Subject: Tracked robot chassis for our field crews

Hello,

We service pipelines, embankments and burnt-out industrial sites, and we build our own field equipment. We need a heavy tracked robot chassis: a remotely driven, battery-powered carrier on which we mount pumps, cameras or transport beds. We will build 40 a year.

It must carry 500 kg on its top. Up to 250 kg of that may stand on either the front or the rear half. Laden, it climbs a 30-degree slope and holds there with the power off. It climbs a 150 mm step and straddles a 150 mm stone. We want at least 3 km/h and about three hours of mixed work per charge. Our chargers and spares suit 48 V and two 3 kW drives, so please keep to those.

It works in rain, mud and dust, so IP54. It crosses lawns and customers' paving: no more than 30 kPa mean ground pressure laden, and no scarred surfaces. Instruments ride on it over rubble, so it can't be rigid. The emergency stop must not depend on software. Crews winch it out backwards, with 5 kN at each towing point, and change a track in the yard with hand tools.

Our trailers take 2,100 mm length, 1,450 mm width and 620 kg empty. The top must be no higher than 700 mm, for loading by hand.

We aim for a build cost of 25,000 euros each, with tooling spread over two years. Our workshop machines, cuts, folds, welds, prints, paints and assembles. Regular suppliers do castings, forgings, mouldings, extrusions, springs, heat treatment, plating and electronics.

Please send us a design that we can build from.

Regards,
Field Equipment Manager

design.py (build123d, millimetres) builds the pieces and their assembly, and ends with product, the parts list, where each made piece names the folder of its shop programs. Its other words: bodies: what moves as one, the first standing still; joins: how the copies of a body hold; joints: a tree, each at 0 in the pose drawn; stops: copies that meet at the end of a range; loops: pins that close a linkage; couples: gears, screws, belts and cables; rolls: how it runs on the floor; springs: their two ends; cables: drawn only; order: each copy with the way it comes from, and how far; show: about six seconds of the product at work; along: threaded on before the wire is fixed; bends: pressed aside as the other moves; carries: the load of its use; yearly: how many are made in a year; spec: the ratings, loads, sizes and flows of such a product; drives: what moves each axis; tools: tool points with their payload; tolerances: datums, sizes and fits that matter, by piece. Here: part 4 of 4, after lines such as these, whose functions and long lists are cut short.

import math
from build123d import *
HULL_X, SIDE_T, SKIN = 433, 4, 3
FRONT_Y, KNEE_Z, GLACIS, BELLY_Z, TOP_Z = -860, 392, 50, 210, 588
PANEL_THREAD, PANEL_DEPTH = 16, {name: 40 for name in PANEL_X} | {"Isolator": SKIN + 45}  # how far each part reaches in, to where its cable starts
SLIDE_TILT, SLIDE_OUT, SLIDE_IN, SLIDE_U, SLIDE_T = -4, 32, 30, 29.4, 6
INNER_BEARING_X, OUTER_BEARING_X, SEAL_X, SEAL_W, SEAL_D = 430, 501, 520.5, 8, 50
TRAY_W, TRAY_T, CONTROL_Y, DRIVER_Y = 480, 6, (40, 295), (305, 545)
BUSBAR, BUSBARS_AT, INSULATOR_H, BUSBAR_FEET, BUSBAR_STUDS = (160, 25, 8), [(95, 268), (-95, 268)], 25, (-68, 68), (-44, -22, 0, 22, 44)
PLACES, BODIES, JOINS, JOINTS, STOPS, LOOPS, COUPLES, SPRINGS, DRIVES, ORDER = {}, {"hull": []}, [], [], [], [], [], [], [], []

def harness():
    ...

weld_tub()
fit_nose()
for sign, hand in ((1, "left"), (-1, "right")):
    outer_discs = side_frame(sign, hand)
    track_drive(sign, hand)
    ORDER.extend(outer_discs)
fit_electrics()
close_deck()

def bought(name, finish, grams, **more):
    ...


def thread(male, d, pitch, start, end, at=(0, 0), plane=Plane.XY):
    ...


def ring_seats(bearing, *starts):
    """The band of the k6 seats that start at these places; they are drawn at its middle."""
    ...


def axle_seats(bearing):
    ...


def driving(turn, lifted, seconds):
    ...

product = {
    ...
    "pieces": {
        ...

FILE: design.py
        "Charging socket": bought("charging socket 2-pole 30 A IP67 with cap", "black plastic", 45, threads=[thread(True, 22, 1, 0, -PANEL_THREAD)]),
        "Voltmeter": bought("panel voltmeter 22 mm, 6 to 100 V", "black plastic", 25, threads=[thread(True, 22, 1, 0, -PANEL_THREAD)]),
        "Stop button": bought("emergency stop switch 22 mm, two normally closed contacts, 24 V 10 A", "red plastic", 70, threads=[thread(True, 22, 1, 0, -PANEL_THREAD)]),
        "Power switch": bought("latching power switch 22 mm, 60 V 5 A", "steel", 35, threads=[thread(True, 22, 1, 0, -PANEL_THREAD)]),
        "Reset button": bought("push button 22 mm, normally open, 24 V 2 A", "blue plastic", 35, threads=[thread(True, 22, 1, 0, -PANEL_THREAD)]),
        "Payload gland": bought("cable gland for a 22.5 mm hole, IP68, with blanking plug", "black plastic", 15, threads=[thread(True, 22, 1, 0, -PANEL_THREAD)]),
        "Isolator": bought("battery isolator switch 48 V 350 A", "red plastic", 240, threads=[thread(True, 22, 1, -SKIN, 14)]),
        "Panel nut": bought("panel nut M22 x 1", "zinc steel", 10, threads=[thread(False, 22, 1, 0, 6)]),
        "Panel seal": bought("flat sealing ring 22 x 26 x 1", "black rubber", 0.2, material="rubber EPDM"),
        "Light strip": bought("sealed LED light strip 24 V 3 W, self-adhesive", "white plastic", 12),
        "Small grommet": bought("sealing grommet for a 14 mm hole, IP67", "black rubber", 2, material="rubber EPDM"),
        "Grommet": bought("cable grommet for a 40 mm hole", "black rubber", 8, material="rubber EPDM"),

        "Insulator": bought("busbar insulator 25 mm, M6", "red plastic", 28, threads=[thread(True, 6, 1, 0, -TRAY_T), thread(False, 6, 1, INSULATOR_H, INSULATOR_H - 10)]),
    },
    "tolerances": {"Output shaft": ring_seats("6208", INNER_BEARING_X, OUTER_BEARING_X), "Wheel axle": axle_seats("6004"), "Idler axle": axle_seats("6205")},
    "bodies": BODIES,
    "joins": JOINS,
    "joints": JOINTS,
    "stops": STOPS,
    "loops": LOOPS,
    "couples": COUPLES,
    "springs": SPRINGS,
    "bends": [[f"Track-{k // 2 + 1}", f"Idler wheel-{k + 1}"] for k in range(4)],
    "drives": DRIVES,
    "rolls": {"along": [0, -1, 0], "wheels": [[wheel, BODIES[wheel][2]] for wheel in ("left road wheel 1", "right road wheel 1")], "driven_by": "left road wheel 1"},
    # Rails:
    #   48 V, 160 A rated and 320 A for 10 s: battery - pole fuse, 300 A - main fuse, 250 A - isolator - contactor - plus busbar; minus busbar - battery; 50 mm2 (d 13).
    #   48 V, branches: main fuse - charge fuse, 30 A - charging socket; isolator - fuse block - converter, 10 A, precharge, 3 A, voltmeter, 2 A, and a way for the payload.
    #   48 V, 80 A rated and 160 A peak: plus busbar - branch fuse, 125 A - each driver, and its three phases - motor; 25 mm2 (d 9).
    #   56 V, 70 A: plus busbar - branch fuse - chopper - two resistors. They take 3.9 kW of braking when the battery is full, cold or cut off.
    #   24 V, 10 A: the converter, enabled by the power switch - both fans, 2.5 A, and board J1; the board makes 5 V, 0.5 A for its logic and the receiver.
    #   24 V safe rail, 3 A: board J2 - safety relay - brakes, contactor coil and precharge relay. The relay's other two contacts enable the drivers.
    #     The radio stop is fed from the relay's own supply terminals, 0.1 A, and its two contacts are in series with the stop button's.
    #     Any one of these contacts drops the relay; it comes back only by the reset button, and only if the contactor has opened.
    # Loads and inputs: brakes 1.2 A on J3, J4; contactor coil 0.3 A on J5; light strips 0.13 A on J6, J7; precharge resistor across the contactor through J8,
    #   where the board also reads the bus voltage; receiver on J9, with its aerial on the tail; drivers' RS-485 on J10, J11; each encoder on its driver;
    #   the resistors' cut-outs on the chopper, whose warning on J12 makes the board slow down and stop.
    # Each job on the board has a keyed plug of its own series or pin count; only left and right of one job, with one pin-out, are alike.
    # A cable to a plug, switch, brake or encoder holds all of its cores; lugs, boots, plugs and ties are left out
    "cables": harness(),
    "carries": [{"on": ["Deck-1"], "newtons": 4905}],
    "tools": [{"on": "Deck-1", "at": [0, -125, TOP_Z], "payload_kg": 500}],
    "order": ORDER,
    "show": [{"light": True, "seconds": 0.4}, driving(240, (), 0.8), driving(420, (1, 2), 0.7), driving(600, (3, 4), 0.7), driving(780, (5, 6), 0.7), driving(960, (), 0.7), driving(0, (), 2)],
    "spec": {"size": [1300, 1850, 600], "grams": 560000, "volts": 48, "watts": 6000, "ip": 54,
             "work": [{"drive": "left tension screw", "by": "arm", "out": "left thrust bar", "travel": SLIDE_OUT + SLIDE_IN, "newtons": 3000}],
             "loads": [{"joint": "left sprocket", "newton_metres": 580}, {"on": "Road wheel-3", "newtons": 2500, "way": [0, 0, 1]},
                       {"on": "Rear lid-1", "newtons": 2450, "way": [0, 0, -1]}, {"on": "Tow eye-1", "newtons": 5000, "way": [0, 1, 0]}]},
}
